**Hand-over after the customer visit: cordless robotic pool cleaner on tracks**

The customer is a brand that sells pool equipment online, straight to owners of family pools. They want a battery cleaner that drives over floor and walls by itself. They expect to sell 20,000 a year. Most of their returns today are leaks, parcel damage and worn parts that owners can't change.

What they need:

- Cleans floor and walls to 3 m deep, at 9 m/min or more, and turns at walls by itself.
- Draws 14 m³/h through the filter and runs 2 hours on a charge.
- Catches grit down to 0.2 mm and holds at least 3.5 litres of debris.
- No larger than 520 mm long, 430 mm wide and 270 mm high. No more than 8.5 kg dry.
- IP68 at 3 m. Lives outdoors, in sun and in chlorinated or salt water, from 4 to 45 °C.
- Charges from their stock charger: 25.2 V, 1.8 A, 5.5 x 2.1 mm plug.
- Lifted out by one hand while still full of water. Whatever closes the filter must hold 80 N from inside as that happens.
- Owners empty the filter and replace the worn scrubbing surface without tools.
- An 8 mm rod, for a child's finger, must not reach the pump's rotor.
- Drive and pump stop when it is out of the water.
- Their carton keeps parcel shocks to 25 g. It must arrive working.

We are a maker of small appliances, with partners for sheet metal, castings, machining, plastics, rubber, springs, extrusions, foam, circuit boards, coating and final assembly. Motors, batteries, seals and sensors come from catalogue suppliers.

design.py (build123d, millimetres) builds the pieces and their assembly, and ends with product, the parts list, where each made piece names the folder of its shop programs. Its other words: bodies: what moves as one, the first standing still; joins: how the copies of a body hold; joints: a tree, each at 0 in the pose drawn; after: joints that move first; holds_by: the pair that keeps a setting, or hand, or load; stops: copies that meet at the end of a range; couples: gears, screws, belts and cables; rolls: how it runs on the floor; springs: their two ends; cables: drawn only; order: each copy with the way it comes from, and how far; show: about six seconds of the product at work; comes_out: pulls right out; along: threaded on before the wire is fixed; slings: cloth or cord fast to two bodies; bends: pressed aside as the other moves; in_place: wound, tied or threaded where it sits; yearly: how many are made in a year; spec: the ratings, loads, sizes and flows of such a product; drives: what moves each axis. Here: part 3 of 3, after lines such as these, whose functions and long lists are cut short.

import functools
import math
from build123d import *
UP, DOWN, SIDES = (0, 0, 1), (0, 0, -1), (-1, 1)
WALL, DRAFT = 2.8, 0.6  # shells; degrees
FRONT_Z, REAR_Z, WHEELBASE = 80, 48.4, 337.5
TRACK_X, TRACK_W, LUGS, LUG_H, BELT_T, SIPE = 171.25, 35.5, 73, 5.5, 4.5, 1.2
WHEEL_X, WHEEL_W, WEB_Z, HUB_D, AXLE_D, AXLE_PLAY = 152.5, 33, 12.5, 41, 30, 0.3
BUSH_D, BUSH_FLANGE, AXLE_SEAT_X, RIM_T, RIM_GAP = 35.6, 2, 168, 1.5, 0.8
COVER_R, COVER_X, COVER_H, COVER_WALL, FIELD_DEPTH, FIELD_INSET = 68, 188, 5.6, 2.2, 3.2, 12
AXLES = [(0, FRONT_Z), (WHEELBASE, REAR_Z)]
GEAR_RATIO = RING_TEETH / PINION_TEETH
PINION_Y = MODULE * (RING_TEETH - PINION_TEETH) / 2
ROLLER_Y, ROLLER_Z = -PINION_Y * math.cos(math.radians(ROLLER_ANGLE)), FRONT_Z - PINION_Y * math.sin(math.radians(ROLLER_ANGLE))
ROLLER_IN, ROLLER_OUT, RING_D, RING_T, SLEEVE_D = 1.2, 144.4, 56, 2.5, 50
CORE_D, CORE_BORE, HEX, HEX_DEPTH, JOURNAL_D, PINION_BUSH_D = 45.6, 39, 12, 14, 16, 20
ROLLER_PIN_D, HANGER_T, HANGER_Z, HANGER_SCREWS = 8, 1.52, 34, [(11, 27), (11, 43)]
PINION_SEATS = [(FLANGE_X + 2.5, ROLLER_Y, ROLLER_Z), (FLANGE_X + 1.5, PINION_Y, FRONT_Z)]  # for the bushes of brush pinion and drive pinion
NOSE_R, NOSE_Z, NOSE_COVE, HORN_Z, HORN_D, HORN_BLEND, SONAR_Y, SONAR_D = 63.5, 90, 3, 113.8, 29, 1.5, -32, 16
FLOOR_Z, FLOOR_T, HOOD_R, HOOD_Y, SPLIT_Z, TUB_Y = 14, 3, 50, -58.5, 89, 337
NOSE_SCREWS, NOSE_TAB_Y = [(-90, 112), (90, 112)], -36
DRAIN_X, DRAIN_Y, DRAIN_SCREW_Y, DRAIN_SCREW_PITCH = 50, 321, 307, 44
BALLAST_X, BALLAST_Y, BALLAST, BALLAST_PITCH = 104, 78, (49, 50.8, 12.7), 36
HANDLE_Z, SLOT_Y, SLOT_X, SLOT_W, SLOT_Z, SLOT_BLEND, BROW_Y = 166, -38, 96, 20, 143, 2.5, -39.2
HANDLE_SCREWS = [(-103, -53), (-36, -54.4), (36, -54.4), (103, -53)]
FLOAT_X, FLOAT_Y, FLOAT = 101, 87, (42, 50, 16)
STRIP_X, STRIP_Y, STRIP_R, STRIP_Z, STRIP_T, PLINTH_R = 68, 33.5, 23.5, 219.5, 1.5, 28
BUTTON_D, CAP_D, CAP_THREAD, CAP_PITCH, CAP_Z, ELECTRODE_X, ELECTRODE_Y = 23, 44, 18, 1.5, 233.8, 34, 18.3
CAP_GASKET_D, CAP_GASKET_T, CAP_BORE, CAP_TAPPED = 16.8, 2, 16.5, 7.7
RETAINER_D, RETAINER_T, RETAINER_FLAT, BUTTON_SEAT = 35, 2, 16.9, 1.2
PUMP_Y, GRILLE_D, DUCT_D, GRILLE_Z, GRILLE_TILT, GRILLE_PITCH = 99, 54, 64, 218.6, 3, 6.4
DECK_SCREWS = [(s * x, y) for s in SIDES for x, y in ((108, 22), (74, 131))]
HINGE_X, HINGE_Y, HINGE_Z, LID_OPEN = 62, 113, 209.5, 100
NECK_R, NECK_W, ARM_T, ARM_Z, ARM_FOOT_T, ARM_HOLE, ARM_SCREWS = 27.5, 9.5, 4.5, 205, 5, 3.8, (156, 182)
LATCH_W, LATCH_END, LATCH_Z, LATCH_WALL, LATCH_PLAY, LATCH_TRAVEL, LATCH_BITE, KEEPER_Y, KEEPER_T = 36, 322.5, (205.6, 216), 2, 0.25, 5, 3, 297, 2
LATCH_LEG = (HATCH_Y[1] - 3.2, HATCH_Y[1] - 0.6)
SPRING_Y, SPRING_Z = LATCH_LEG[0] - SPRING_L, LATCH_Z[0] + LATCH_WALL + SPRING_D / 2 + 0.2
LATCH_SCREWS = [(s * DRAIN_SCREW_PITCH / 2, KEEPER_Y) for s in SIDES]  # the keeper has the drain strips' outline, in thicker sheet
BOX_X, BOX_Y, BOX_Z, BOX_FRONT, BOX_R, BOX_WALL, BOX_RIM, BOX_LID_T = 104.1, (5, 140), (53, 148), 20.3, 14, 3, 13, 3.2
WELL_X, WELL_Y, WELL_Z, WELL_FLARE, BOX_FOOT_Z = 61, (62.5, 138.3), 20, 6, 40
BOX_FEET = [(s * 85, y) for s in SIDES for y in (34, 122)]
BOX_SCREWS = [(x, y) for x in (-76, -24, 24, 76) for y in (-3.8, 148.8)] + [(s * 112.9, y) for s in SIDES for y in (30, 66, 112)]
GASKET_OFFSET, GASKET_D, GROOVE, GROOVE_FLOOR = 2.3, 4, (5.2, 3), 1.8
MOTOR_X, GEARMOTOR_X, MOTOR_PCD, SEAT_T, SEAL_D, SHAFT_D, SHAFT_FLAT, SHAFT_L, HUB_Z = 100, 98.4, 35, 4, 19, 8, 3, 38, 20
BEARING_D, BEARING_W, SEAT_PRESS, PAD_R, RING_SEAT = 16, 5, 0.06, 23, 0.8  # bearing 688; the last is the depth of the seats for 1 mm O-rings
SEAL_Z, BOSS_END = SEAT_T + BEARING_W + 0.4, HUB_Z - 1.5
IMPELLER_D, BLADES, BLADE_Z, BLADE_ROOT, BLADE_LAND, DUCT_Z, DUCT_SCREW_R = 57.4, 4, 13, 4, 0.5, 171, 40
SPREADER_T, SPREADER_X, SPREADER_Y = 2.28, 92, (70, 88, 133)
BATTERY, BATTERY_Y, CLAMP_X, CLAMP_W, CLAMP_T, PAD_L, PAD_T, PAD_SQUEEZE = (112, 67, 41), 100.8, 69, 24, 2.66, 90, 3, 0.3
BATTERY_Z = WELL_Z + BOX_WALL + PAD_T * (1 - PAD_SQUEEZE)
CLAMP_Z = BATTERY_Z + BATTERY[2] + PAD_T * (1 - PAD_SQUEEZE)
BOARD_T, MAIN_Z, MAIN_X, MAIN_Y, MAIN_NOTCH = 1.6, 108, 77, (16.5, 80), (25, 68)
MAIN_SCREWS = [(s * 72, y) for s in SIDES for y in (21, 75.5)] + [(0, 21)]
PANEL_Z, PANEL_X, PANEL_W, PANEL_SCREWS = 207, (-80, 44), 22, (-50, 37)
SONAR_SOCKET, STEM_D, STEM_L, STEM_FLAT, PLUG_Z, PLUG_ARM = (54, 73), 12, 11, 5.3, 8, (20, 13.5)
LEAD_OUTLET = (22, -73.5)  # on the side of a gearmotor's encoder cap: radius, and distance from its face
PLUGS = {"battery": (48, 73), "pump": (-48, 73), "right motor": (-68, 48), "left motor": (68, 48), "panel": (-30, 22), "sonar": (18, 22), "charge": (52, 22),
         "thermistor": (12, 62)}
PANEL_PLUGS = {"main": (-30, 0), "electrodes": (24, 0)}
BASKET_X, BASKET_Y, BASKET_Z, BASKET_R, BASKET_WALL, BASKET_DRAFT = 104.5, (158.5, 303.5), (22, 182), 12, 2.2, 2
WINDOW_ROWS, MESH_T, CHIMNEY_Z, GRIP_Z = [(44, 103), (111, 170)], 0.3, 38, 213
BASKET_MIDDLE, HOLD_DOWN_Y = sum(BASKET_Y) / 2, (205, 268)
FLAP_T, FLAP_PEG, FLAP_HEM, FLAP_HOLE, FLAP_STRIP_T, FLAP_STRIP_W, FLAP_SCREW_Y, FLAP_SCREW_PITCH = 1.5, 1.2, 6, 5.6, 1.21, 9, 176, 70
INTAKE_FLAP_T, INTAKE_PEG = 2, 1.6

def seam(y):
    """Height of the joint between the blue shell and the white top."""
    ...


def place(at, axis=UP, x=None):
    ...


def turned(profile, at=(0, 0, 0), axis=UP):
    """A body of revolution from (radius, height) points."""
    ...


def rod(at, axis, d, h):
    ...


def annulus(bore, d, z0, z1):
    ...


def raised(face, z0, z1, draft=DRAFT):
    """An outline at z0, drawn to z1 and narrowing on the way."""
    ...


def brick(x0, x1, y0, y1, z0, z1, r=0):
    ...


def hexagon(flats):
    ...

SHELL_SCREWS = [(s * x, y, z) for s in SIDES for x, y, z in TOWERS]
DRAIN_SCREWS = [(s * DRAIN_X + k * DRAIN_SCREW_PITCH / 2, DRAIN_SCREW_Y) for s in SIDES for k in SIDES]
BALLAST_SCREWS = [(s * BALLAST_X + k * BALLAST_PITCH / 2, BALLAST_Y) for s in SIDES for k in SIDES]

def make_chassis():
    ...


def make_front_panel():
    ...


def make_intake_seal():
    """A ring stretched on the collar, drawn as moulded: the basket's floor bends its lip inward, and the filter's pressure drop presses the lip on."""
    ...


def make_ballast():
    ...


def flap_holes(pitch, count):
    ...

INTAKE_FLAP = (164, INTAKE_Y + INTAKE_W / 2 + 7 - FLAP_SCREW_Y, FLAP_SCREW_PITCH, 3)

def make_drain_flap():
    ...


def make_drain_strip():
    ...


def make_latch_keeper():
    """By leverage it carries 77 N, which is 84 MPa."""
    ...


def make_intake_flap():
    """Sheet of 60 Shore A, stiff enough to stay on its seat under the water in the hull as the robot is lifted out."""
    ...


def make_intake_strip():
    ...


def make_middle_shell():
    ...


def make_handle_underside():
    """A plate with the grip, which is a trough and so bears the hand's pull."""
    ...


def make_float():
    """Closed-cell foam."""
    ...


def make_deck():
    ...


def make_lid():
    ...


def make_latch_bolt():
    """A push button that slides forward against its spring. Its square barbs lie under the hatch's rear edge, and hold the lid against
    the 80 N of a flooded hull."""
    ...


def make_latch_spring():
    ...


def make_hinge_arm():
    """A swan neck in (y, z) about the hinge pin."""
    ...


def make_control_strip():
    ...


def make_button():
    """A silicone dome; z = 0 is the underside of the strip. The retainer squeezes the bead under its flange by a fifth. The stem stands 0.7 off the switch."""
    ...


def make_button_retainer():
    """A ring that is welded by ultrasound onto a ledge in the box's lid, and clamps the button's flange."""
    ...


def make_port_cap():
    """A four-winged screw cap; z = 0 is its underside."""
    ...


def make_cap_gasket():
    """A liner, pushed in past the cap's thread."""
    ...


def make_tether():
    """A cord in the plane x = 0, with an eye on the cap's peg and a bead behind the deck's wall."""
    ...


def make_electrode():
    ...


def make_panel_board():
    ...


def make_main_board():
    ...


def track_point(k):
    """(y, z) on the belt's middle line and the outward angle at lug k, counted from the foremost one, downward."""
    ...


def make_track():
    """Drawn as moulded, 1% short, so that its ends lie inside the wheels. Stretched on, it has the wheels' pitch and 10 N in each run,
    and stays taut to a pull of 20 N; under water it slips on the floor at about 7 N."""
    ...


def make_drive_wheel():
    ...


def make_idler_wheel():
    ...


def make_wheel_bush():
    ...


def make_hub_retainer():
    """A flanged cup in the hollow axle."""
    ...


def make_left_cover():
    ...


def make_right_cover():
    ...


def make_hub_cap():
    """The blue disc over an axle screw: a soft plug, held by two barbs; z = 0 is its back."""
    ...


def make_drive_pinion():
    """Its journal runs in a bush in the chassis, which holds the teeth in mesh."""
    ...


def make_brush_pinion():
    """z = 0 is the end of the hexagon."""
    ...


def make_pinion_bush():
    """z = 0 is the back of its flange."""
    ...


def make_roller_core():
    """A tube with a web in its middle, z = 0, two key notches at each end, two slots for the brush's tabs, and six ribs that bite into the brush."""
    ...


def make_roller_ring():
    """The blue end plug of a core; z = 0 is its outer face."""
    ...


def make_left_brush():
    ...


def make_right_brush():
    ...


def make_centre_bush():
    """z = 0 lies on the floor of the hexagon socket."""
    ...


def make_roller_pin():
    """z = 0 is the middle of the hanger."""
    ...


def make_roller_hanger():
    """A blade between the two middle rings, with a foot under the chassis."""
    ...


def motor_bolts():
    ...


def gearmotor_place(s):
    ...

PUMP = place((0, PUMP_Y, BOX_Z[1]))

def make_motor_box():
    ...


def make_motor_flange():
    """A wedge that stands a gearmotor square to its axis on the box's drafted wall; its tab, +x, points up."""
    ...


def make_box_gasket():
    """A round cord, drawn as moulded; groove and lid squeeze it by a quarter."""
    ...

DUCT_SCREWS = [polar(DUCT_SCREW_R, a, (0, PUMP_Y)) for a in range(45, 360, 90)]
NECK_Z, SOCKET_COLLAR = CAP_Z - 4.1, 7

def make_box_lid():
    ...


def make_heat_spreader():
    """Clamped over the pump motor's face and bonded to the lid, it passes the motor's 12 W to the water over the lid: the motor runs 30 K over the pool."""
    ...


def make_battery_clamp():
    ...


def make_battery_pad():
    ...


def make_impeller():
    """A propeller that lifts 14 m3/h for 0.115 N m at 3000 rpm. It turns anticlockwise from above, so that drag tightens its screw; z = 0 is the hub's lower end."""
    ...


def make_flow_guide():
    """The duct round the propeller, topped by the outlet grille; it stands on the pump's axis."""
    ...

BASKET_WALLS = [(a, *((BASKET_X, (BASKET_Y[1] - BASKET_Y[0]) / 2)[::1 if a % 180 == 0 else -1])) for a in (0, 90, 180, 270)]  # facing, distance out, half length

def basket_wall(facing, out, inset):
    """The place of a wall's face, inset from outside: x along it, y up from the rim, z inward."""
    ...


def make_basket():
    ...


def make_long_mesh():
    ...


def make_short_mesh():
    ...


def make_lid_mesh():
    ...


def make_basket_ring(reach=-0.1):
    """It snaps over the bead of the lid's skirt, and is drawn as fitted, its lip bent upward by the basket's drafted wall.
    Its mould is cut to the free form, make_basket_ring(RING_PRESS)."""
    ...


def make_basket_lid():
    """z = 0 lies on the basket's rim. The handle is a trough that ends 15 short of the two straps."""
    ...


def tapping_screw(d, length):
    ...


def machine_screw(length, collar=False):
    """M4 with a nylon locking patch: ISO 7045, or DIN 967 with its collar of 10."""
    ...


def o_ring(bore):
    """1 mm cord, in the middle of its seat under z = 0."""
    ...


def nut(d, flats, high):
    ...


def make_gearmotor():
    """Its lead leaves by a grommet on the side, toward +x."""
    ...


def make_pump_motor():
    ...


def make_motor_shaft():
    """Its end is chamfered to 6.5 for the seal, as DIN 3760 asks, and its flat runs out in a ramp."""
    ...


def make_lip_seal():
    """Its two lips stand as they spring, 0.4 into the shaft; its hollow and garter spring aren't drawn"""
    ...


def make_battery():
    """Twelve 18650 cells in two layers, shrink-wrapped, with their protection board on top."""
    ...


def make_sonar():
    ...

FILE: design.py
def socket_stem():
    """M12 x 1.5 with one flat; potted, with its leads at the end."""
    return rod((0, 0, 0), DOWN, STEM_D, STEM_L) - brick(STEM_FLAT, STEM_D, -STEM_D, STEM_D, -STEM_L, -RING_SEAT)


def make_sonar_socket():
    """IEC 61076-2-104 M8, four poles."""
    return socket_stem() + raised(hexagon(17), 0, 3.5, 0) + rod((0, 0, 0), UP, 10.5, PLUG_Z) - rod((0, 0, PLUG_Z), DOWN, 8, 6.5)


def make_sonar_plug():
    """Angled, and moulded on the sonar's lead; z = 0 lies on the socket."""
    return turned([(0, -5), (4, -5), (4, 0), (5, 0), (5, 7), (4.5, 7), (4.5, 17), (3.5, 18), (0, 18)]) + rod((0, 0, PLUG_ARM[1]), (1, 0, 0), 7, PLUG_ARM[0])


def make_charging_socket():
    """A 5.5 x 2.1 jack in a potted body; its M18 x 1.5 collar takes the cap, and its nose meets the cap's gasket."""
    r, nose = CAP_THREAD / 2, NECK_Z - STRIP_Z
    return socket_stem() + turned([(0, 0), (r, 0), (r, SOCKET_COLLAR), (r - 1.2, SOCKET_COLLAR), (r - 1.2, nose), (6.2, nose), (6.2, nose - 1), (2.8, nose - 1), (2.8, 0.5),
                                   (1, 0.5), (1, nose - 2.5), (0, nose - 2.5)])


def make_hinge_pin():
    """Its three ridges, 3.2 across, bite into the outer lug; they aren't drawn"""
    return turned([(0, 0), (1.2, 0), (1.5, 0.3), (1.5, 15.7), (1.2, 16), (0, 16)])


def make_desiccant():
    return brick(-11, 11, -18, 18, 0, 10, 5)


# ---------------------------------------------------------------- assembly; of each pair, 1 is on the robot's right (-x)

def outward(s, x, centre, turn=0):
    return place((s * x, *centre), (s, 0, 0)) * Rot(0, 0, s * turn)


def inward(s, x, centre):
    return place((s * x, *centre), (-s, 0, 0))


def from_below(x, y, z):
    return place((x, y, z), DOWN)


ROLLER = (ROLLER_Y, ROLLER_Z)
HUBS = [(s, centre) for centre in AXLES for s in SIDES]
MOTORS = [gearmotor_place(-1), gearmotor_place(1), PUMP]
IDLER_TURN = track_point(LUGS // 2)[1]
LID_TOP = BOX_Z[1] + BOX_LID_T
SOCKETS = [(*SONAR_SOCKET, LID_TOP, BOX_LID_T), (STRIP_X, STRIP_Y, STRIP_Z, WALL)]  # the place of each, and the wall that it passes
KEEPER_Z = LATCH_Z[0] - LATCH_PLAY - KEEPER_T
DRAIN_Z = FLOOR_Z - FLAP_PEG

if __name__ == "__main__":
    small, medium, large, machine = tapping_screw(2.9, 9.5), tapping_screw(3.5, 13), tapping_screw(4.2, 19), machine_screw(10)
    track, wheel, idler, bush, retainer, hub_cap = make_track(), make_drive_wheel(), make_idler_wheel(), make_wheel_bush(), make_hub_retainer(), make_hub_cap()
    drive_pinion, brush_pinion, pinion_bush = make_drive_pinion(), make_brush_pinion(), make_pinion_bush()
    core, roller_ring, centre_bush, arm, pin, foam = make_roller_core(), make_roller_ring(), make_centre_bush(), make_hinge_arm(), make_hinge_pin(), make_float()
    gearmotor, shaft, seal, screw_ring = make_gearmotor(), make_motor_shaft(), make_lip_seal(), o_ring(4)
    outer_ring, inner_ring = annulus(11, BEARING_D, 0, BEARING_W), annulus(SHAFT_D, 10.6, 0, BEARING_W)
    collar_screw, socket_ring, socket_nut = machine_screw(12, True), o_ring(STEM_D), nut(STEM_D, 18, 6)
    ballast, drain_flap, drain_strip, pad, electrode = make_ballast(), make_drain_flap(), make_drain_strip(), make_battery_pad(), make_electrode()
    long_mesh, short_mesh, motor_flange = make_long_mesh(), make_short_mesh(), make_motor_flange()
    assembly = Compound(children=[
        make_chassis(),  # Chassis-1
        make_front_panel(),  # Front panel-1
        *[place((x, NOSE_TAB_Y + 2.9, z), (0, 1, 0)) * medium for x, z in NOSE_SCREWS],  # Panel screw
        place((0, SONAR_Y, HORN_Z), (0, 1, 0)) * make_sonar(),  # Sonar-1
        *[Pos(s * BALLAST_X, BALLAST_Y, FLOOR_Z + FLOOR_T) * ballast for s in SIDES],  # Ballast
        *[from_below(x, y, FLOOR_Z) * machine for x, y in BALLAST_SCREWS],  # Ballast screw
        *[Pos(s * DRAIN_X, DRAIN_SCREW_Y, FLOOR_Z - FLAP_T) * drain_flap for s in SIDES],  # Drain flap
        *[Pos(s * DRAIN_X, DRAIN_SCREW_Y, DRAIN_Z - FLAP_STRIP_T) * drain_strip for s in SIDES],  # Drain strip
        *[from_below(x, y, DRAIN_Z - FLAP_STRIP_T) * small for x, y in DRAIN_SCREWS],  # Drain screw
        make_intake_seal(),  # Intake seal-1
        make_middle_shell(),  # Middle shell-1
        *[from_below(x, y, z - 3) * medium for x, y, z in SHELL_SCREWS],  # Shell screw
        make_handle_underside(),  # Handle underside-1
        *[from_below(x, y, HANDLE_Z) * small for x, y in HANDLE_SCREWS],  # Handle screw
        *[place((s * FLOAT_X, FLOAT_Y, seam(FLOAT_Y) - WALL), (0, seam(1) - seam(0), -1)) * foam for s in SIDES],  # Float
        make_deck(),  # Deck-1
        *[from_below(x, y, seam(y) - 3.1) * small for x, y in DECK_SCREWS],  # Deck screw
        make_lid(),  # Lid-1
        *[Pos(s * HINGE_X, HINGE_Y, HINGE_Z) * arm for s in SIDES],  # Hinge arm
        *[from_below(s * HINGE_X, y, ARM_Z - ARM_FOOT_T) * medium for s in SIDES for y in ARM_SCREWS],  # Arm screw
        *[outward(s, HINGE_X - 8, (HINGE_Y, HINGE_Z)) * pin for s in SIDES],  # Hinge pin
        make_latch_bolt(),  # Latch bolt-1
        place((0, SPRING_Y, SPRING_Z), (0, 1, 0)) * make_latch_spring(),  # Latch spring-1
        Pos(0, KEEPER_Y, KEEPER_Z) * make_latch_keeper(),  # Latch keeper-1
        *[from_below(x, y, KEEPER_Z) * small for x, y in LATCH_SCREWS],  # Latch screw
        *[Pos(s * TRACK_X, 0, 0) * track for s in SIDES],  # Track
        *[outward(s, WHEEL_X, AXLES[0]) * wheel for s in SIDES],  # Drive wheel
        *[outward(s, WHEEL_X, AXLES[1], IDLER_TURN) * idler for s in SIDES],  # Idler wheel
        *[outward(s, WHEEL_X, centre, IDLER_TURN if centre[0] else 0) * bush for s, centre in HUBS],  # Wheel bush
        *[outward(s, AXLE_SEAT_X, centre) * retainer for s, centre in HUBS],  # Hub retainer
        make_right_cover(),  # Right cover-1
        make_left_cover(),  # Left cover-1
        *[outward(s, AXLE_SEAT_X + 4, centre) * large for s, centre in HUBS],  # Axle screw
        *[outward(s, COVER_X + COVER_H - FIELD_DEPTH - 0.8, centre) * hub_cap for s, centre in HUBS],  # Hub cap
        *[m * Pos(0, 0, HUB_Z) * drive_pinion for m in MOTORS[:2]],  # Drive pinion
        *[m * Pos(0, 0, SHAFT_L + 2.5) * machine for m in MOTORS],  # Shaft screw
        *[outward(s, ROLLER_OUT - HEX_DEPTH, ROLLER) * brush_pinion for s in SIDES],  # Brush pinion
        *[outward(s, ROLLER_OUT - HEX_DEPTH + 2.5, ROLLER) * medium for s in SIDES],  # Pinion screw
        *[outward(s, x, centre) * pinion_bush for x, *centre in PINION_SEATS for s in SIDES],  # Pinion bush
        *[outward(s, (ROLLER_IN + ROLLER_OUT) / 2, ROLLER, 90 - 90 * s) * core for s in SIDES],  # Roller core
        *[spot * roller_ring for s in SIDES for spot in (inward(s, ROLLER_OUT, ROLLER), outward(s, ROLLER_IN, ROLLER))],  # Roller ring
        *[inward(s, ROLLER_IN + HEX_DEPTH, ROLLER) * centre_bush for s in SIDES],  # Centre bush
        outward(-1, (ROLLER_IN + ROLLER_OUT) / 2, ROLLER) * make_right_brush(),  # Right brush-1
        outward(1, (ROLLER_IN + ROLLER_OUT) / 2, ROLLER) * make_left_brush(),  # Left brush-1
        make_roller_hanger(),  # Roller hanger-1
        outward(1, 0, ROLLER) * make_roller_pin(),  # Roller pin-1
        *[from_below(x, y, HANGER_Z - HANGER_T) * medium for x, y in HANGER_SCREWS],  # Hanger screw
        make_motor_box(),  # Motor box-1
        *[from_below(x, y, BOX_FOOT_Z - 3) * medium for x, y in BOX_FEET],  # Foot screw
        Pos(0, 0, BOX_Z[1] - GROOVE[1] / 2) * make_box_gasket(),  # Box gasket-1
        make_box_lid(),  # Box lid-1
        *[Pos(x, y, LID_TOP) * medium for x, y in BOX_SCREWS],  # Box screw
        *[outward(s, GEARMOTOR_X, (PINION_Y, FRONT_Z), 90) * motor_flange for s in SIDES],  # Motor flange
        *[outward(s, GEARMOTOR_X, (PINION_Y, FRONT_Z)) * gearmotor for s in SIDES],  # Gearmotor
        *[m * shaft for m in MOTORS[:2]],  # Gearmotor shaft
        PUMP * Pos(0, 0, -SPREADER_T) * make_heat_spreader(),  # Heat spreader-1

        PUMP * Pos(0, 0, -SPREADER_T) * make_pump_motor(),  # Pump motor-1
        PUMP * shaft,  # Pump shaft-1
        *[m * Pos(0, 0, SEAT_T) * outer_ring for m in MOTORS],  # Bearing outer ring
        *[m * Pos(0, 0, SEAT_T) * inner_ring for m in MOTORS],  # Bearing inner ring
        *[m * Pos(0, 0, SEAL_Z) * seal for m in MOTORS],  # Shaft seal
        *[m * Pos(x, y, SEAT_T) * screw_ring for m in MOTORS for x, y in motor_bolts()],  # Screw O-ring
        *[m * Pos(x, y, SEAT_T) * collar_screw for m in MOTORS for x, y in motor_bolts()],  # Motor screw
        PUMP * Pos(0, 0, HUB_Z) * make_impeller(),  # Impeller-1
        Pos(0, PUMP_Y, 0) * make_flow_guide(),  # Flow guide-1
        *[Pos(x, y, DUCT_Z + 2.9) * medium for x, y in DUCT_SCREWS],  # Guide screw
        Pos(0, BATTERY_Y, BATTERY_Z) * make_battery(),  # Battery-1
        *[Pos(0, BATTERY_Y, z) * pad for z in (WELL_Z + BOX_WALL, CLAMP_Z - PAD_T)],  # Battery pad
        Pos(0, BATTERY_Y, CLAMP_Z) * make_battery_clamp(),  # Battery clamp-1
        *[Pos(s * CLAMP_X, BATTERY_Y, CLAMP_Z + CLAMP_T) * small for s in SIDES],  # Clamp screw
        Pos(-86, 114, BOX_Z[0] + BOX_WALL) * make_desiccant(),  # Desiccant-1
        Pos(0, 0, MAIN_Z) * make_main_board(),  # Main board-1
        *[Pos(x, y, MAIN_Z + BOARD_T) * small for x, y in MAIN_SCREWS],  # Main board screw
        Pos(0, STRIP_Y, PANEL_Z - BOARD_T) * make_panel_board(),  # Panel board-1
        *[from_below(x, STRIP_Y, PANEL_Z - BOARD_T) * small for x in PANEL_SCREWS],  # Panel board screw
        Pos(*SONAR_SOCKET, LID_TOP) * make_sonar_socket(),  # Sonar socket-1
        Pos(*SONAR_SOCKET, LID_TOP + PLUG_Z) * make_sonar_plug(),  # Sonar plug-1
        Pos(STRIP_X, STRIP_Y, STRIP_Z) * make_charging_socket(),  # Charging socket-1
        *[Pos(x, y, z) * socket_ring for x, y, z, _ in SOCKETS],  # Socket O-ring
        *[Pos(x, y, z - wall - 6) * socket_nut for x, y, z, wall in SOCKETS],  # Socket nut
        Pos(-STRIP_X, STRIP_Y, STRIP_Z) * make_button(),  # Button-1
        Pos(-STRIP_X, STRIP_Y, STRIP_Z - RETAINER_T) * make_button_retainer(),  # Button retainer-1
        Pos(0, STRIP_Y, STRIP_Z) * make_control_strip(),  # Control strip-1
        *[Pos(s * ELECTRODE_X, ELECTRODE_Y, STRIP_Z + STRIP_T) * electrode for s in SIDES],  # Water electrode
        Pos(STRIP_X, STRIP_Y, STRIP_Z + STRIP_T + 0.2) * Rot(0, 0, -8) * make_port_cap(),  # Port cap-1
        Pos(STRIP_X, STRIP_Y, NECK_Z - 0.5) * make_cap_gasket(),  # Cap gasket-1
        Pos(STRIP_X, 0, 0) * make_tether(),  # Tether-1
        make_basket(),  # Basket-1
        *[basket_wall(facing, out, BASKET_WALL) * long_mesh for facing, out, _ in BASKET_WALLS[1::2]],  # Long filter mesh
        *[basket_wall(facing, out, BASKET_WALL) * short_mesh for facing, out, _ in BASKET_WALLS[::2]],  # Short filter mesh
        Pos(0, FLAP_SCREW_Y, CHIMNEY_Z) * make_intake_flap(),  # Intake flap-1
        Pos(0, FLAP_SCREW_Y, CHIMNEY_Z + INTAKE_PEG) * make_intake_strip(),  # Intake strip-1
        *[Pos(x, FLAP_SCREW_Y, CHIMNEY_Z + INTAKE_PEG + FLAP_STRIP_T) * small for x, _ in flap_holes(*INTAKE_FLAP[2:])],  # Flap screw
        Pos(0, BASKET_MIDDLE, BASKET_Z[1]) * make_basket_lid(),  # Basket lid-1
        Pos(0, BASKET_MIDDLE, BASKET_Z[1]) * make_basket_ring(),  # Basket ring-1
        Pos(0, BASKET_MIDDLE, BASKET_Z[1] - MESH_T) * make_lid_mesh(),  # Top filter mesh-1
    ])


def made(folder, material, finish, **more):
    return {"folder": folder, "material": material, "finish": finish, **more}


def copies(name, *numbers):
    """copies("Pin", 3) names Pin-1 to Pin-3; with two numbers, from the first to the second."""
    first, last = numbers if len(numbers) == 2 else (1, numbers[0])
    return [f"{name}-{k}" for k in range(first, last + 1)]


def put(names, way, travel, **more):
    return {"put": [names] if isinstance(names, str) else names, "from": list(way), "travel": travel, **more}


def first(name):
    return {"put": [name]}


def group(name, *steps):
    return {"group": name, "steps": list(steps)}


def thread(male, d, pitch, start, end):
    return {"male": male, "d": d, "pitch": pitch, "from": list(start), "to": list(end)}


def lead(d, finish, *points):
    """A cable on the frame through (x, y, z, direction) points."""
    return {"d": d, "finish": finish, "through": [["frame", list(p[:3]), list(p[3])] for p in points]}


def plug(name, dx=0):
    return PLUGS[name][0] + dx, PLUGS[name][1], MAIN_Z + BOARD_T + 7, DOWN


WHITE, BLUE, BLACK, GREY = "#eeeeee plastic", "#0aa2dc plastic", "#141414 plastic", "#3a3d40 plastic"
POLES = [(-1, "red plastic"), (1, "black plastic")]
HANDS = [(1, -1, "right"), (2, 1, "left")]
GEARMOTOR = "geared DC motor 42 mm, 24 V 8 W, 51:1, 117 rpm, 0.6 N m, Hall encoder, suppression capacitors, 8 mm stainless shaft"
PUMP_MOTOR = "DC motor 52 mm, 22.2 V 40 W, 3000 rpm, 0.13 N m, suppression capacitors, 8 mm stainless shaft"
FACE_THREADS = [thread(False, 4, 0.7, (x, y, 0), (x, y, -8)) for x, y in motor_bolts()]
STEM_THREAD = thread(True, STEM_D, 1.5, (0, 0, 0), (0, 0, -STEM_L))
END_THREAD = [thread(False, 4, 0.7, (0, 0, SHAFT_L), (0, 0, SHAFT_L - 11))]
SCREWS = {"TAPPING 2.9x9.5": ["Drain", "Handle", "Deck", "Latch", "Clamp", "Main board", "Panel board", "Flap"],
          "TAPPING 3.5x13": ["Panel", "Shell", "Arm", "Pinion", "Hanger", "Foot", "Box", "Guide"], "TAPPING 4.2x19": ["Axle"], "ISO7045 M4x10 nylon patch": ["Ballast", "Shaft"]}


def motor_steps(k, motor_copies, way, entry):
    """The screws take 0.5 N m, which is 14 MPa under their collars. The seal goes on last, greased and over a fitting sleeve, down to its own shoulder."""
    return [put([f"Bearing outer ring-{k}", f"Bearing inner ring-{k}"], way, 30), {"put": motor_copies, "path": entry},
            put(copies("Screw O-ring", 4 * k - 3, 4 * k), way, 30), put(copies("Motor screw", 4 * k - 3, 4 * k), way, 30), put(f"Shaft seal-{k}", way, 35)]


def gearmotor_steps(k, s, hand):
    return [group(f"{hand} motor", {"put": [f"Gearmotor-{k}", f"Gearmotor shaft-{k}"]}, put(f"Motor flange-{k}", (s, 0, 0), 50)),
            *motor_steps(k, [f"@{hand} motor"], (s, 0, 0), [[-s * (SHAFT_L + 0.2), 0, 0], [0, 0, 100]])]


def roller_steps(k, s, hand):
    out, inside = (s, 0, 0), (-s, 0, 0)
    return [group(f"{hand} roller", first(f"Roller core-{k}"), put(f"Roller ring-{2 * k - 1}", out, 40),
                  put(f"Roller ring-{2 * k}", inside, 40), put(f"Centre bush-{k}", inside, 20)), put(f"@{hand} roller", out, 30)]


def side_steps(k, s, hand):
    out, steps = (s, 0, 0), []
    for name, bush in ((f"Drive wheel-{k}", k), (f"Idler wheel-{k}", k + 2)):
        steps += [group(f"hub {bush}", first(name), put(f"Wheel bush-{bush}", (-s, 0, 0), 40)), put(f"@hub {bush}", out, 45), put(f"Hub retainer-{bush}", out, 30)]
    return [put([f"Pinion bush-{k}", f"Pinion bush-{k + 2}"], out, 45), put(f"Brush pinion-{k}", out, 60), put(f"Pinion screw-{k}", out, 60), put(f"Drive pinion-{k}", out, 70), put(f"Shaft screw-{k}", out, 60),
            *steps, {"put": [f"Track-{k}"], "in_place": "wound"},  # an endless loop, stretched over the wheels' rims
            put(f"{hand.capitalize()} cover-1", out, 30),
            put([f"Axle screw-{k}", f"Axle screw-{k + 2}"], out, 50), put([f"Hub cap-{k}", f"Hub cap-{k + 2}"], out, 15)]


product = {
    "name": "Cordless tracked robotic pool cleaner",
    "yearly": 20000,
    "pieces": {
        "Chassis": made("chassis", "ASA", WHITE),
        "Front panel": made("front_panel", "ASA", WHITE),
        "Middle shell": made("middle_shell", "ASA", BLUE),
        "Handle underside": made("handle_underside", "ASA", BLUE),
        "Deck": made("deck", "ASA", WHITE),
        "Lid": made("lid", "ASA", WHITE),
        "Hinge arm": made("hinge_arm", "PA6-GF30", GREY),
        "Latch bolt": made("latch_bolt", "acetal (POM)", WHITE),
        "Latch spring": made("latch_spring", "stainless steel 316", "stainless steel"),
        "Latch keeper": made("latch_keeper", "stainless steel 316", "stainless steel"),
        "Float": made("float", "foam", "white plastic"),
        "Ballast": made("ballast", "stainless steel 316", "stainless steel"),
        "Drain flap": made("drain_flap", "silicone", GREY),
        "Drain strip": made("drain_strip", "stainless steel 316", "stainless steel"),
        "Track": made("track", "rubber EPDM", BLACK),
        "Drive wheel": made("drive_wheel", "acetal (POM)", GREY),
        "Idler wheel": made("idler_wheel", "acetal (POM)", GREY),
        "Wheel bush": made("wheel_bush", "acetal (POM)", WHITE),
        "Hub retainer": made("hub_retainer", "ASA", GREY),
        "Right cover": made("right_cover", "ASA", WHITE),
        "Left cover": made("left_cover", "ASA", WHITE),
        "Hub cap": made("hub_cap", "TPU", BLUE),
        "Drive pinion": made("drive_pinion", "acetal (POM)", WHITE),
        "Brush pinion": made("brush_pinion", "acetal (POM)", WHITE),
        "Pinion bush": made("pinion_bush", "HDPE", BLACK),
        "Roller core": made("roller_core", "ASA", GREY),
        "Roller ring": made("roller_ring", "ASA", BLUE),
        "Centre bush": made("centre_bush", "acetal (POM)", WHITE),
        "Right brush": made("right_brush", "TPE", BLACK),
        "Left brush": made("left_brush", "TPE", BLACK),
        "Roller hanger": made("roller_hanger", "stainless steel 316", "stainless steel"),
        "Roller pin": made("roller_pin", "stainless steel 316", "stainless steel"),
        "Motor box": made("motor_box", "PC-ABS", BLACK),
        "Motor flange": made("motor_flange", "PA6-GF30", BLACK),
        "Box gasket": made("box_gasket", "silicone", "#c8502a plastic"),
        "Box lid": made("box_lid", "PC", "clear"),
        "Heat spreader": made("heat_spreader", "aluminium 1050-H14", "aluminium"),
        "Impeller": made("impeller", "PA6-GF30", BLACK),
        "Flow guide": made("flow_guide", "ASA", WHITE),
        "Battery pad": made("battery_pad", "foam", BLACK),
        "Battery clamp": made("battery_clamp", "galvanised steel DX51D", "zinc steel"),
        "Main board": made("main_board", "FR4", "green plastic"),
        "Panel board": made("panel_board", "FR4", "green plastic"),
        "Button": made("button", "silicone", BLUE),
        "Button retainer": made("button_retainer", "PC", "clear"),
        "Control strip": made("control_strip", "PC", "#1d1d1f plastic"),  # smoked, not opaque: the lamps shine through it and the clear lid
        "Water electrode": made("electrode", "stainless steel 316", "stainless steel"),
        "Port cap": made("port_cap", "ASA", BLUE, threads=[thread(False, CAP_THREAD, CAP_PITCH, (0, 0, 0), (0, 0, CAP_TAPPED))]),
        "Cap gasket": made("cap_gasket", "silicone", GREY),
        "Tether": made("tether", "TPU", BLUE),
        "Basket": made("basket", "PP", WHITE),
        "Basket lid": made("basket_lid", "PP", WHITE),
        "Basket ring": made("basket_ring", "silicone", GREY),
        "Long filter mesh": made("long_mesh", "fabric", "#cfd3d6 plastic"),
        "Short filter mesh": made("short_mesh", "fabric", "#cfd3d6 plastic"),
        "Top filter mesh": made("lid_mesh", "fabric", "#cfd3d6 plastic"),
        "Intake flap": made("intake_flap", "silicone", GREY),
        "Intake seal": made("intake_seal", "silicone", GREY),
        "Intake strip": made("intake_strip", "stainless steel 316", "stainless steel"),
        "Gearmotor": {"bought": GEARMOTOR, "material": "steel", "finish": "zinc steel", "grams": 340, "threads": FACE_THREADS},
        "Gearmotor shaft": {"bought": GEARMOTOR, "material": "stainless steel 316", "finish": "stainless steel", "grams": 22, "threads": END_THREAD},
        "Pump motor": {"bought": PUMP_MOTOR, "material": "steel", "finish": "blackened steel", "grams": 560, "threads": FACE_THREADS},
        "Pump shaft": {"bought": PUMP_MOTOR, "material": "stainless steel 316", "finish": "stainless steel", "grams": 22, "threads": END_THREAD},
        "Bearing outer ring": {"bought": "BEARING 688"},
        "Bearing inner ring": {"bought": "BEARING 688"},
        "Shaft seal": {"bought": "twin-lip shaft seal 8 x 19 x 7, stainless spring", "material": "rubber NBR", "finish": "black rubber", "grams": 2.5},
        "Screw O-ring": {"bought": "ORING 4x1", "material": "rubber EPDM"},
        "Socket O-ring": {"bought": "ORING 12x1", "material": "rubber EPDM"},
        "Battery": {"bought": "lithium-ion battery pack 6S2P 18650, 22.2 V 6.8 Ah 151 Wh, with protection board and thermistor", "material": "PVC", "finish": "#2456a8 plastic", "grams": 646},
        "Sonar": {"bought": "potted underwater ultrasonic range sensor 16 mm, 3.3 V 0.1 W, serial", "material": "ABS", "finish": "#d8d8d8 plastic", "grams": 9},
        "Sonar plug": {"bought": "moulded angled plug M8, 4 poles, IP68, on the sonar's lead", "material": "TPU", "finish": "black plastic", "grams": 6,
                       "threads": [thread(True, 8, 1, (0, 0, 0), (0, 0, -5))]},
        "Sonar socket": {"bought": "potted panel socket M8, 4 poles, IP68 unmated, with leads", "material": "PA6-GF30", "finish": "black plastic", "grams": 6,
                         "threads": [STEM_THREAD, thread(False, 8, 1, (0, 0, PLUG_Z), (0, 0, PLUG_Z - 6.5))]},
        "Charging socket": {"bought": "potted panel socket 5.5 x 2.1, 30 V 5 A, IP68 unmated, M18 cap thread, with leads", "material": "PA6-GF30", "finish": "black plastic", "grams": 7,
                            "threads": [STEM_THREAD, thread(True, CAP_THREAD, CAP_PITCH, (0, 0, SOCKET_COLLAR), (0, 0, 0))]},
        "Socket nut": {"bought": "ISO4035 M12x1.5"},
        "Motor screw": {"bought": "pan head screw with collar DIN 967 M4 x 12, cross recess, nylon patch", "material": "stainless steel 316", "finish": "stainless steel", "grams": 2.2,
                        "threads": [thread(True, 4, 0.7, (0, 0, 0), (0, 0, -12))]},
        "Hinge pin": {"bought": "half-length taper grooved pin 3 x 16 to ISO 8745", "material": "stainless steel 316", "finish": "stainless steel", "grams": 0.9},
        "Desiccant": {"bought": "silica gel sachet 5 g", "material": "card", "finish": "#d9c9a3 paint", "grams": 5},
        **{f"{role} screw": {"bought": size, "material": "stainless steel 316", "finish": "stainless steel"} for size, roles in SCREWS.items() for role in roles},
    },
    "bodies": {
        "frame": ["Chassis-1"],
        **{f"{hand} wheel": [f"Drive wheel-{k}", f"Wheel bush-{k}"] for k, s, hand in HANDS},
        **{f"{hand} idler": [f"Idler wheel-{k}", f"Wheel bush-{k + 2}"] for k, s, hand in HANDS},
        **{f"{hand} pinion": [f"{n}-{k}" for n in ("Drive pinion", "Gearmotor shaft", "Bearing inner ring", "Shaft screw")] for k, s, hand in HANDS},
        **{f"{hand} roller": [f"{n}-{k}" for n in ("Roller core", "Brush pinion", "Pinion screw", "Centre bush")] + copies("Roller ring", 2 * k - 1, 2 * k) + [f"{hand.capitalize()} brush-1"]
           for k, s, hand in HANDS},
        "impeller": ["Impeller-1", "Pump shaft-1", "Bearing inner ring-3", "Shaft screw-3"],
        "lid": ["Lid-1", "Latch spring-1", "Latch keeper-1", *copies("Hinge arm", 2), *copies("Arm screw", 4), *copies("Latch screw", 2)],
        "latch": ["Latch bolt-1"],
        "cap": ["Port cap-1", "Cap gasket-1"],
        "basket": ["Basket-1", "Basket lid-1", "Basket ring-1", "Top filter mesh-1", "Intake flap-1", "Intake strip-1", *copies("Long filter mesh", 2), *copies("Short filter mesh", 2), *copies("Flap screw", 3)],
    },
    "joins": [
        ["Sonar-1", "Front panel-1", "glue"], ["Control strip-1", "Box lid-1", "glue"], ["Desiccant-1", "Motor box-1", "glue"], ["Roller pin-1", "Roller hanger-1", "weld"],
        ["Battery pad-1", "Motor box-1", "glue"], ["Battery pad-2", "Battery clamp-1", "glue"], ["Button retainer-1", "Box lid-1", "weld"], ["Intake seal-1", "Chassis-1", "press"],
        ["Heat spreader-1", "Box lid-1", "glue"],  # with heat-conducting silicone
        ["Tether-1", "Port cap-1", "snap"],  # the eye swivels on its peg as the cap turns
        ["Cap gasket-1", "Port cap-1", "press"], ["Basket lid-1", "Basket-1", "snap"], ["Basket ring-1", "Basket lid-1", "snap"], ["Basket lid-1", "Top filter mesh-1", "weld"],
        *[["Basket-1", mesh_copy, "weld"] for mesh_copy in copies("Long filter mesh", 2) + copies("Short filter mesh", 2)],
        # The bushes are only pushed home: keys, flanges and their neighbours hold them
        *[pair for k, s, hand in HANDS for pair in (
            [f"Float-{k}", "Middle shell-1", "glue"], [f"Hinge pin-{k}", "Middle shell-1", "press"], [f"Water electrode-{k}", "Box lid-1", "glue"],
            [f"Wheel bush-{k}", f"Drive wheel-{k}", "press"], [f"Wheel bush-{k + 2}", f"Idler wheel-{k}", "press"],
            [f"Pinion bush-{k}", "Chassis-1", "press"], [f"Pinion bush-{k + 2}", "Chassis-1", "press"],
            [f"Hub cap-{k}", f"{hand.capitalize()} cover-1", "press"], [f"Hub cap-{k + 2}", f"{hand.capitalize()} cover-1", "press"],
            [f"Roller ring-{2 * k - 1}", f"Roller core-{k}", "glue"], [f"Roller ring-{2 * k}", f"Roller core-{k}", "glue"],
            [f"Centre bush-{k}", f"Roller ring-{2 * k}", "press"], [f"{hand.capitalize()} brush-1", f"Roller core-{k}", "snap"])],
        *[pair for k, housing, shaft_copy in ((1, "Motor box-1", "Gearmotor shaft-1"), (2, "Motor box-1", "Gearmotor shaft-2"), (3, "Box lid-1", "Pump shaft-1")) for pair in (
            [f"Bearing outer ring-{k}", housing, "press"], [f"Shaft seal-{k}", housing, "press"], [f"Bearing inner ring-{k}", shaft_copy, "press"])],  # inner rings: a push fit
    ],
    "joints": [
        *[{"name": f"{hand} {name}", "type": "hinge", "on": "frame", "moves": f"{hand} {name}", "at": [s * x, *centre], "axis": [1, 0, 0]} for k, s, hand in HANDS
          for name, x, centre in (("wheel", TRACK_X, AXLES[0]), ("idler", TRACK_X, AXLES[1]), ("pinion", MOTOR_X, (PINION_Y, FRONT_Z)), ("roller", ROLLER_OUT / 2, ROLLER))],
        {"name": "impeller", "type": "hinge", "on": "frame", "moves": "impeller", "at": [0, PUMP_Y, BOX_Z[1]], "axis": [0, 0, 1]},
        {"name": "lid", "type": "hinge", "on": "frame", "moves": "lid", "at": [0, HINGE_Y, HINGE_Z], "axis": [1, 0, 0], "range": [0, LID_OPEN], "after": {"latch": LATCH_TRAVEL},
         "holds_by": ["Latch bolt-1", "Middle shell-1"]},
        {"name": "latch", "type": "slide", "on": "lid", "moves": "latch", "at": [0, KEEPER_Y, SPRING_Z], "axis": [0, -1, 0], "range": [0, LATCH_TRAVEL]},
        {"name": "basket", "type": "slide", "on": "frame", "moves": "basket", "at": [0, BASKET_MIDDLE, BASKET_Z[0]], "axis": [0, 0, 1], "range": [0, 200], "after": {"latch": LATCH_TRAVEL, "lid": LID_OPEN},
         "comes_out": True, "holds_by": "hand"},
        {"name": "cap", "type": "screw", "on": "frame", "moves": "cap", "at": [STRIP_X, STRIP_Y, NECK_Z], "axis": [0, 0, 1], "pitch": CAP_PITCH, "range": [0, 4 * 360], "comes_out": True,
         "holds_by": ["Cap gasket-1", "Charging socket-1"]},
    ],
    "stops": [{"joint": "lid", "at": 0, "between": ["Lid-1", "Middle shell-1"]}, {"joint": "lid", "at": LID_OPEN, "between": ["Hinge arm-1", "Deck-1"]},
              *[{"joint": "latch", "at": end, "between": ["Latch bolt-1", "Lid-1"]} for end in (0, LATCH_TRAVEL)], {"joint": "basket", "at": 0, "between": ["Basket-1", "Chassis-1"]}],
    "springs": [{"copy": "Latch spring-1", "from": ["lid", [0, SPRING_Y, SPRING_Z]], "to": ["latch", [0, LATCH_LEG[0], SPRING_Z]]}],
    "slings": [["Tether-1", "cap", "frame"]],
    "bends": [["Intake seal-1", "Basket-1"]],
    "couples": [couple for k, s, hand in HANDS for couple in (
        {"follows": f"{hand} pinion", "drive": f"{hand} wheel", "ratio": GEAR_RATIO, "between": [f"Drive pinion-{k}", f"Drive wheel-{k}"]},
        {"follows": f"{hand} roller", "drive": f"{hand} wheel", "ratio": GEAR_RATIO, "between": [f"Brush pinion-{k}", f"Drive wheel-{k}"]},
        {"follows": f"{hand} idler", "drive": f"{hand} wheel", "between": [f"Idler wheel-{k}", f"Drive wheel-{k}"], "belt": f"Track-{k}"})],
    "drives": [*[{"joint": f"{hand} wheel", "by": [f"Gearmotor-{k}", f"Gearmotor shaft-{k}"], "rated": 2.4, "peak": 5, "speed": 140} for k, s, hand in HANDS],
               {"joint": "impeller", "by": ["Pump motor-1", "Pump shaft-1"], "rated": 0.13, "peak": 0.3, "speed": 18000}],
    "rolls": {"along": [0, -1, 0], "wheels": [[f"{hand} wheel", f"Drive wheel-{k}"] for k, s, hand in HANDS]},  # the wheels roll inside the tracks, which lie on the floor
    # Rails: pack 22.2 V (25.2 V full), 10 A fuse and power latch on the main board; 3.3 V, 0.3 A from its step-down converter; charger 25.2 V 1.8 A through a diode.
    # Right and left gearmotor with encoder: one DRV8871 each, limited to 1.4 A, six-core leads. Pump: low-side MOSFET and shunt, 2.3 A,
    # limited to 5.2 A by a comparator, two leads on a 10 A plug; all three at their limits take 8 A. The pack's thermistor: two-core lead to the controller, which slows the pump from 50 C.
    # Sonar: 3.3 V serial, four-core lead to a sealed socket in the box's lid. Button, eight lamps and the water electrodes: panel board, eight-core lead.
    # There is no emergency stop: the button tells the controller to drop the latch, and the motors stop when the electrodes are dry or the charger is in.
    # Dry electrodes also open a MOSFET in the feed of all three motors, by a comparator on the main board that works without the controller; the controller is fed ahead of it.
    # The leads of the box's lid lie in loops, so that it lifts 70 mm before they are unplugged.
    "cables": [
        *[lead(2.2, colour, (44 + 2 * k, 120, BATTERY_Z + BATTERY[2], UP), (46 + 2 * k, 112, 112, (0, -0.4, 1)), (48 + 2 * k, 89, 131, (0, -1, 0)), plug("battery", 2 * k)) for k, colour in POLES],
        *[lead(1.8, colour, (-25.5, PUMP_Y - 2 * k, 84, (-1, 0, 0)), (2 * k - 46, 103 - k, 108, UP), (2 * k - 48, 88, 131, (0, -1, 0)), plug("pump", 2 * k)) for k, colour in POLES],
        lead(2, "white plastic", (36, 120, BATTERY_Z + BATTERY[2], UP), (37, 108, 112, (0, -0.5, 1)), (33, 84, 137, (-0.6, -1, 0)), (17, 66, 132, (-0.6, -0.6, -0.8)), plug("thermistor")),
        *[lead(3.5, "black plastic", (s * (GEARMOTOR_X + LEAD_OUTLET[1]), PINION_Y + LEAD_OUTLET[0], FRONT_Z, (0, 1, 0)), (s * 25, 81, 93, UP), (s * 25, 81, 112, UP),
               (s * 32, 64, 128, (0.6 * s, -1, 0.1)), (s * 54, 48, 132, (s, 0, 0)), plug(f"{hand} motor")) for k, s, hand in HANDS],
        lead(4, "grey plastic", (PANEL_PLUGS["main"][0], STRIP_Y, PANEL_Z - BOARD_T - 6, DOWN), (-12, 44, 184, (1, 0, 0)), (2, 44, 170, DOWN), (-12, 44, 156, (-1, 0, 0)),
             (-54, 42, 156, (-1, 0, 0)), (-68, 36, 143, DOWN), (-50, 26, 131, (1, -0.3, 0)), plug("panel")),
        *[lead(1.6, colour, (STRIP_X + k, STRIP_Y + k, STRIP_Z - STEM_L, DOWN), (54, 42 + k, 192, (-1, 0, 0)), (24, 42 + k, 178, DOWN), (54, 42 + k, 164, (1, 0, 0)), (78, 36 + k, 148, DOWN),
               (62 + k, 26 + k, 131, (-1, -0.5, -0.6)), plug("charge", k)) for k, colour in POLES],
        *[lead(1.2, "yellow plastic", (s * ELECTRODE_X, ELECTRODE_Y, STRIP_Z + STRIP_T - 15, DOWN), (s * 20 + 10, 25, 186, (-s, 0.5, 0)),
               (PANEL_PLUGS["electrodes"][0] + s, STRIP_Y, PANEL_Z - BOARD_T - 6, UP)) for s in SIDES],
        lead(3.8, "black rubber", (0, SONAR_Y + 19, HORN_Z, (0, 1, 0)), (14, -1, HORN_Z, (1, 0, 0)), (70, -14, 124, (1, -0.1, 0.6)), (98, -14, 155, (0.3, 0.5, 1)), (104, 12, 163, (0, 1, 0)),
             (101, 52, 168, (-0.3, 1, 0.15)), (SONAR_SOCKET[0] + PLUG_ARM[0], SONAR_SOCKET[1], LID_TOP + PLUG_Z + PLUG_ARM[1], (-1, 0, 0))),
        lead(2.4, "grey plastic", (*SONAR_SOCKET, LID_TOP - STEM_L, DOWN), (46, 65, 131, (-0.7, -0.7, 0)), (34, 55, 139, (-1, -0.6, 0)), (8, 45, 136, (-1, -0.4, 0)),
             (-8, 30, 135, (0, -1, 0)), (5, 17, 133, (1, 0, -0.1)), plug("sonar")),
    ],
    "order": [
        first("Chassis-1"),
        put(copies("Drain flap", 2), DOWN, 20), put(copies("Drain strip", 2), DOWN, 20), put(copies("Drain screw", 4), DOWN, 20),
        put(copies("Ballast", 2), UP, 170), put(copies("Ballast screw", 4), DOWN, 20), put("Intake seal-1", UP, 150),
        group("nose", first("Front panel-1"), put("Sonar-1", (0, 1, 0), 25)), put("@nose", (0, -1, 0), 70), put(copies("Panel screw", 2), (0, 1, 0), 25),
        # The motor unit is plugged up, shut and leak-tested on the bench before it goes into the chassis.
        group("motor unit", first("Motor box-1"), put("Desiccant-1", UP, 100), put("Battery pad-1", UP, 130), put("Battery-1", UP, 130),
              group("clamp", first("Battery clamp-1"), put("Battery pad-2", DOWN, 10)), put("@clamp", UP, 100), put(copies("Clamp screw", 2), UP, 100),
              *[step for hand in HANDS for step in gearmotor_steps(*hand)],
              put("Main board-1", UP, 50), put(copies("Main board screw", 5), UP, 50), put("Box gasket-1", UP, 10),
              group("box top", first("Box lid-1"), put("Button-1", UP, 15), put("Button retainer-1", UP, 15), put("Control strip-1", UP, 20), put(copies("Water electrode", 2), UP, 20),
                    put(copies("Socket O-ring", 2), UP, 20), put(["Sonar socket-1", "Charging socket-1"], UP, 30), put(copies("Socket nut", 2), DOWN, 80),
                    put("Heat spreader-1", DOWN, 20), *motor_steps(3, ["Pump motor-1", "Pump shaft-1"], UP, [[0, 0, -50]]),
                    put("Panel board-1", DOWN, 80), put(copies("Panel board screw", 2), DOWN, 80)),
              put("@box top", UP, 110), put(copies("Box screw", 14), UP, 25),
              put("Impeller-1", UP, 30), put("Shaft screw-3", UP, 20), put("Flow guide-1", UP, 30), put(copies("Guide screw", 4), UP, 25)),
        put("@motor unit", UP, 160), put(copies("Foot screw", 4), DOWN, 45), put("Sonar plug-1", UP, 20),
        group("filter", first("Basket-1"), put(copies("Long filter mesh", 2) + copies("Short filter mesh", 2), UP, 160), put("Intake flap-1", UP, 160), put("Intake strip-1", UP, 160),
              put(copies("Flap screw", 3), UP, 160), group("filter top", first("Basket lid-1"), put("Top filter mesh-1", DOWN, 45), put("Basket ring-1", DOWN, 45)), put("@filter top", UP, 45)),
        put("@filter", UP, 150),
        group("top", first("Middle shell-1"), put(copies("Float", 2), DOWN, 100), put("Handle underside-1", DOWN, 50), put(copies("Handle screw", 4), DOWN, 20),
              group("hatch", first("Lid-1"), put(copies("Hinge arm", 2), DOWN, 30), put(copies("Arm screw", 4), DOWN, 20),
                    group("latch", first("Latch bolt-1"), put("Latch spring-1", UP, 15)), put("@latch", DOWN, 25), put("Latch keeper-1", DOWN, 20), put(copies("Latch screw", 2), DOWN, 20)),
              {"put": ["@hatch"], "path": [[0, -LATCH_BITE - 0.3, 0], [0, 0, 5], [0, LATCH_BITE + 0.3, 7.5], [0, 0, 40]]}, put("Hinge pin-1", (-1, 0, 0), 25), put("Hinge pin-2", (1, 0, 0), 25),
              put("Deck-1", (0, -0.3, 1), 40), put(copies("Deck screw", 4), DOWN, 20)),
        put("@top", UP, 150), put(copies("Shell screw", 6), DOWN, 170),
        group("roller", first("Roller hanger-1"), put("Roller pin-1", (1, 0, 0), 20), *[step for hand in HANDS for step in roller_steps(*hand)]),
        put("@roller", DOWN, 100), put(copies("Hanger screw", 2), DOWN, 40),
        *[step for hand in HANDS for step in side_steps(*hand)],
        {"put": ["Right brush-1", "Left brush-1"], "in_place": "wound"},  # each mat is fed round its core under the hood, and its tabs are pushed into the slots
        group("cap", first("Port cap-1"), put("Cap gasket-1", DOWN, 15)), put("@cap", UP, 15),
        {"put": ["Tether-1"], "in_place": "threaded"},  # its bead is laid in the deck's notch before the deck is screwed down
    ],
    "show": [{"move": {"impeller": 1440}, "seconds": 1, "steady": True}, {"move": {"roll": 450, "impeller": 4320}, "seconds": 2.5, "steady": True},
             {"move": {"latch": LATCH_TRAVEL}, "seconds": 0.3}, {"move": {"lid": LID_OPEN}, "seconds": 0.9}, {"move": {"basket": 170}, "seconds": 0.9},
             {"move": {"basket": 0}, "seconds": 0.7}, {"move": {"lid": 0}, "seconds": 0.7}, {"move": {"latch": 0}, "seconds": 0.2}],
    "spec": {"size": [387, 465, 240], "grams": 7570,
             "volts": 22.2, "watts": 68, "run_hours": 2, "ip": 68, "depth_m": 3, "use": "outdoor, wet", "celsius": [4, 45],
             "loads": [{"on": "Lid-1", "newtons": 80, "way": [0, 0, 1]}]},  # the water in the hull as the robot is lifted out by its handle
}
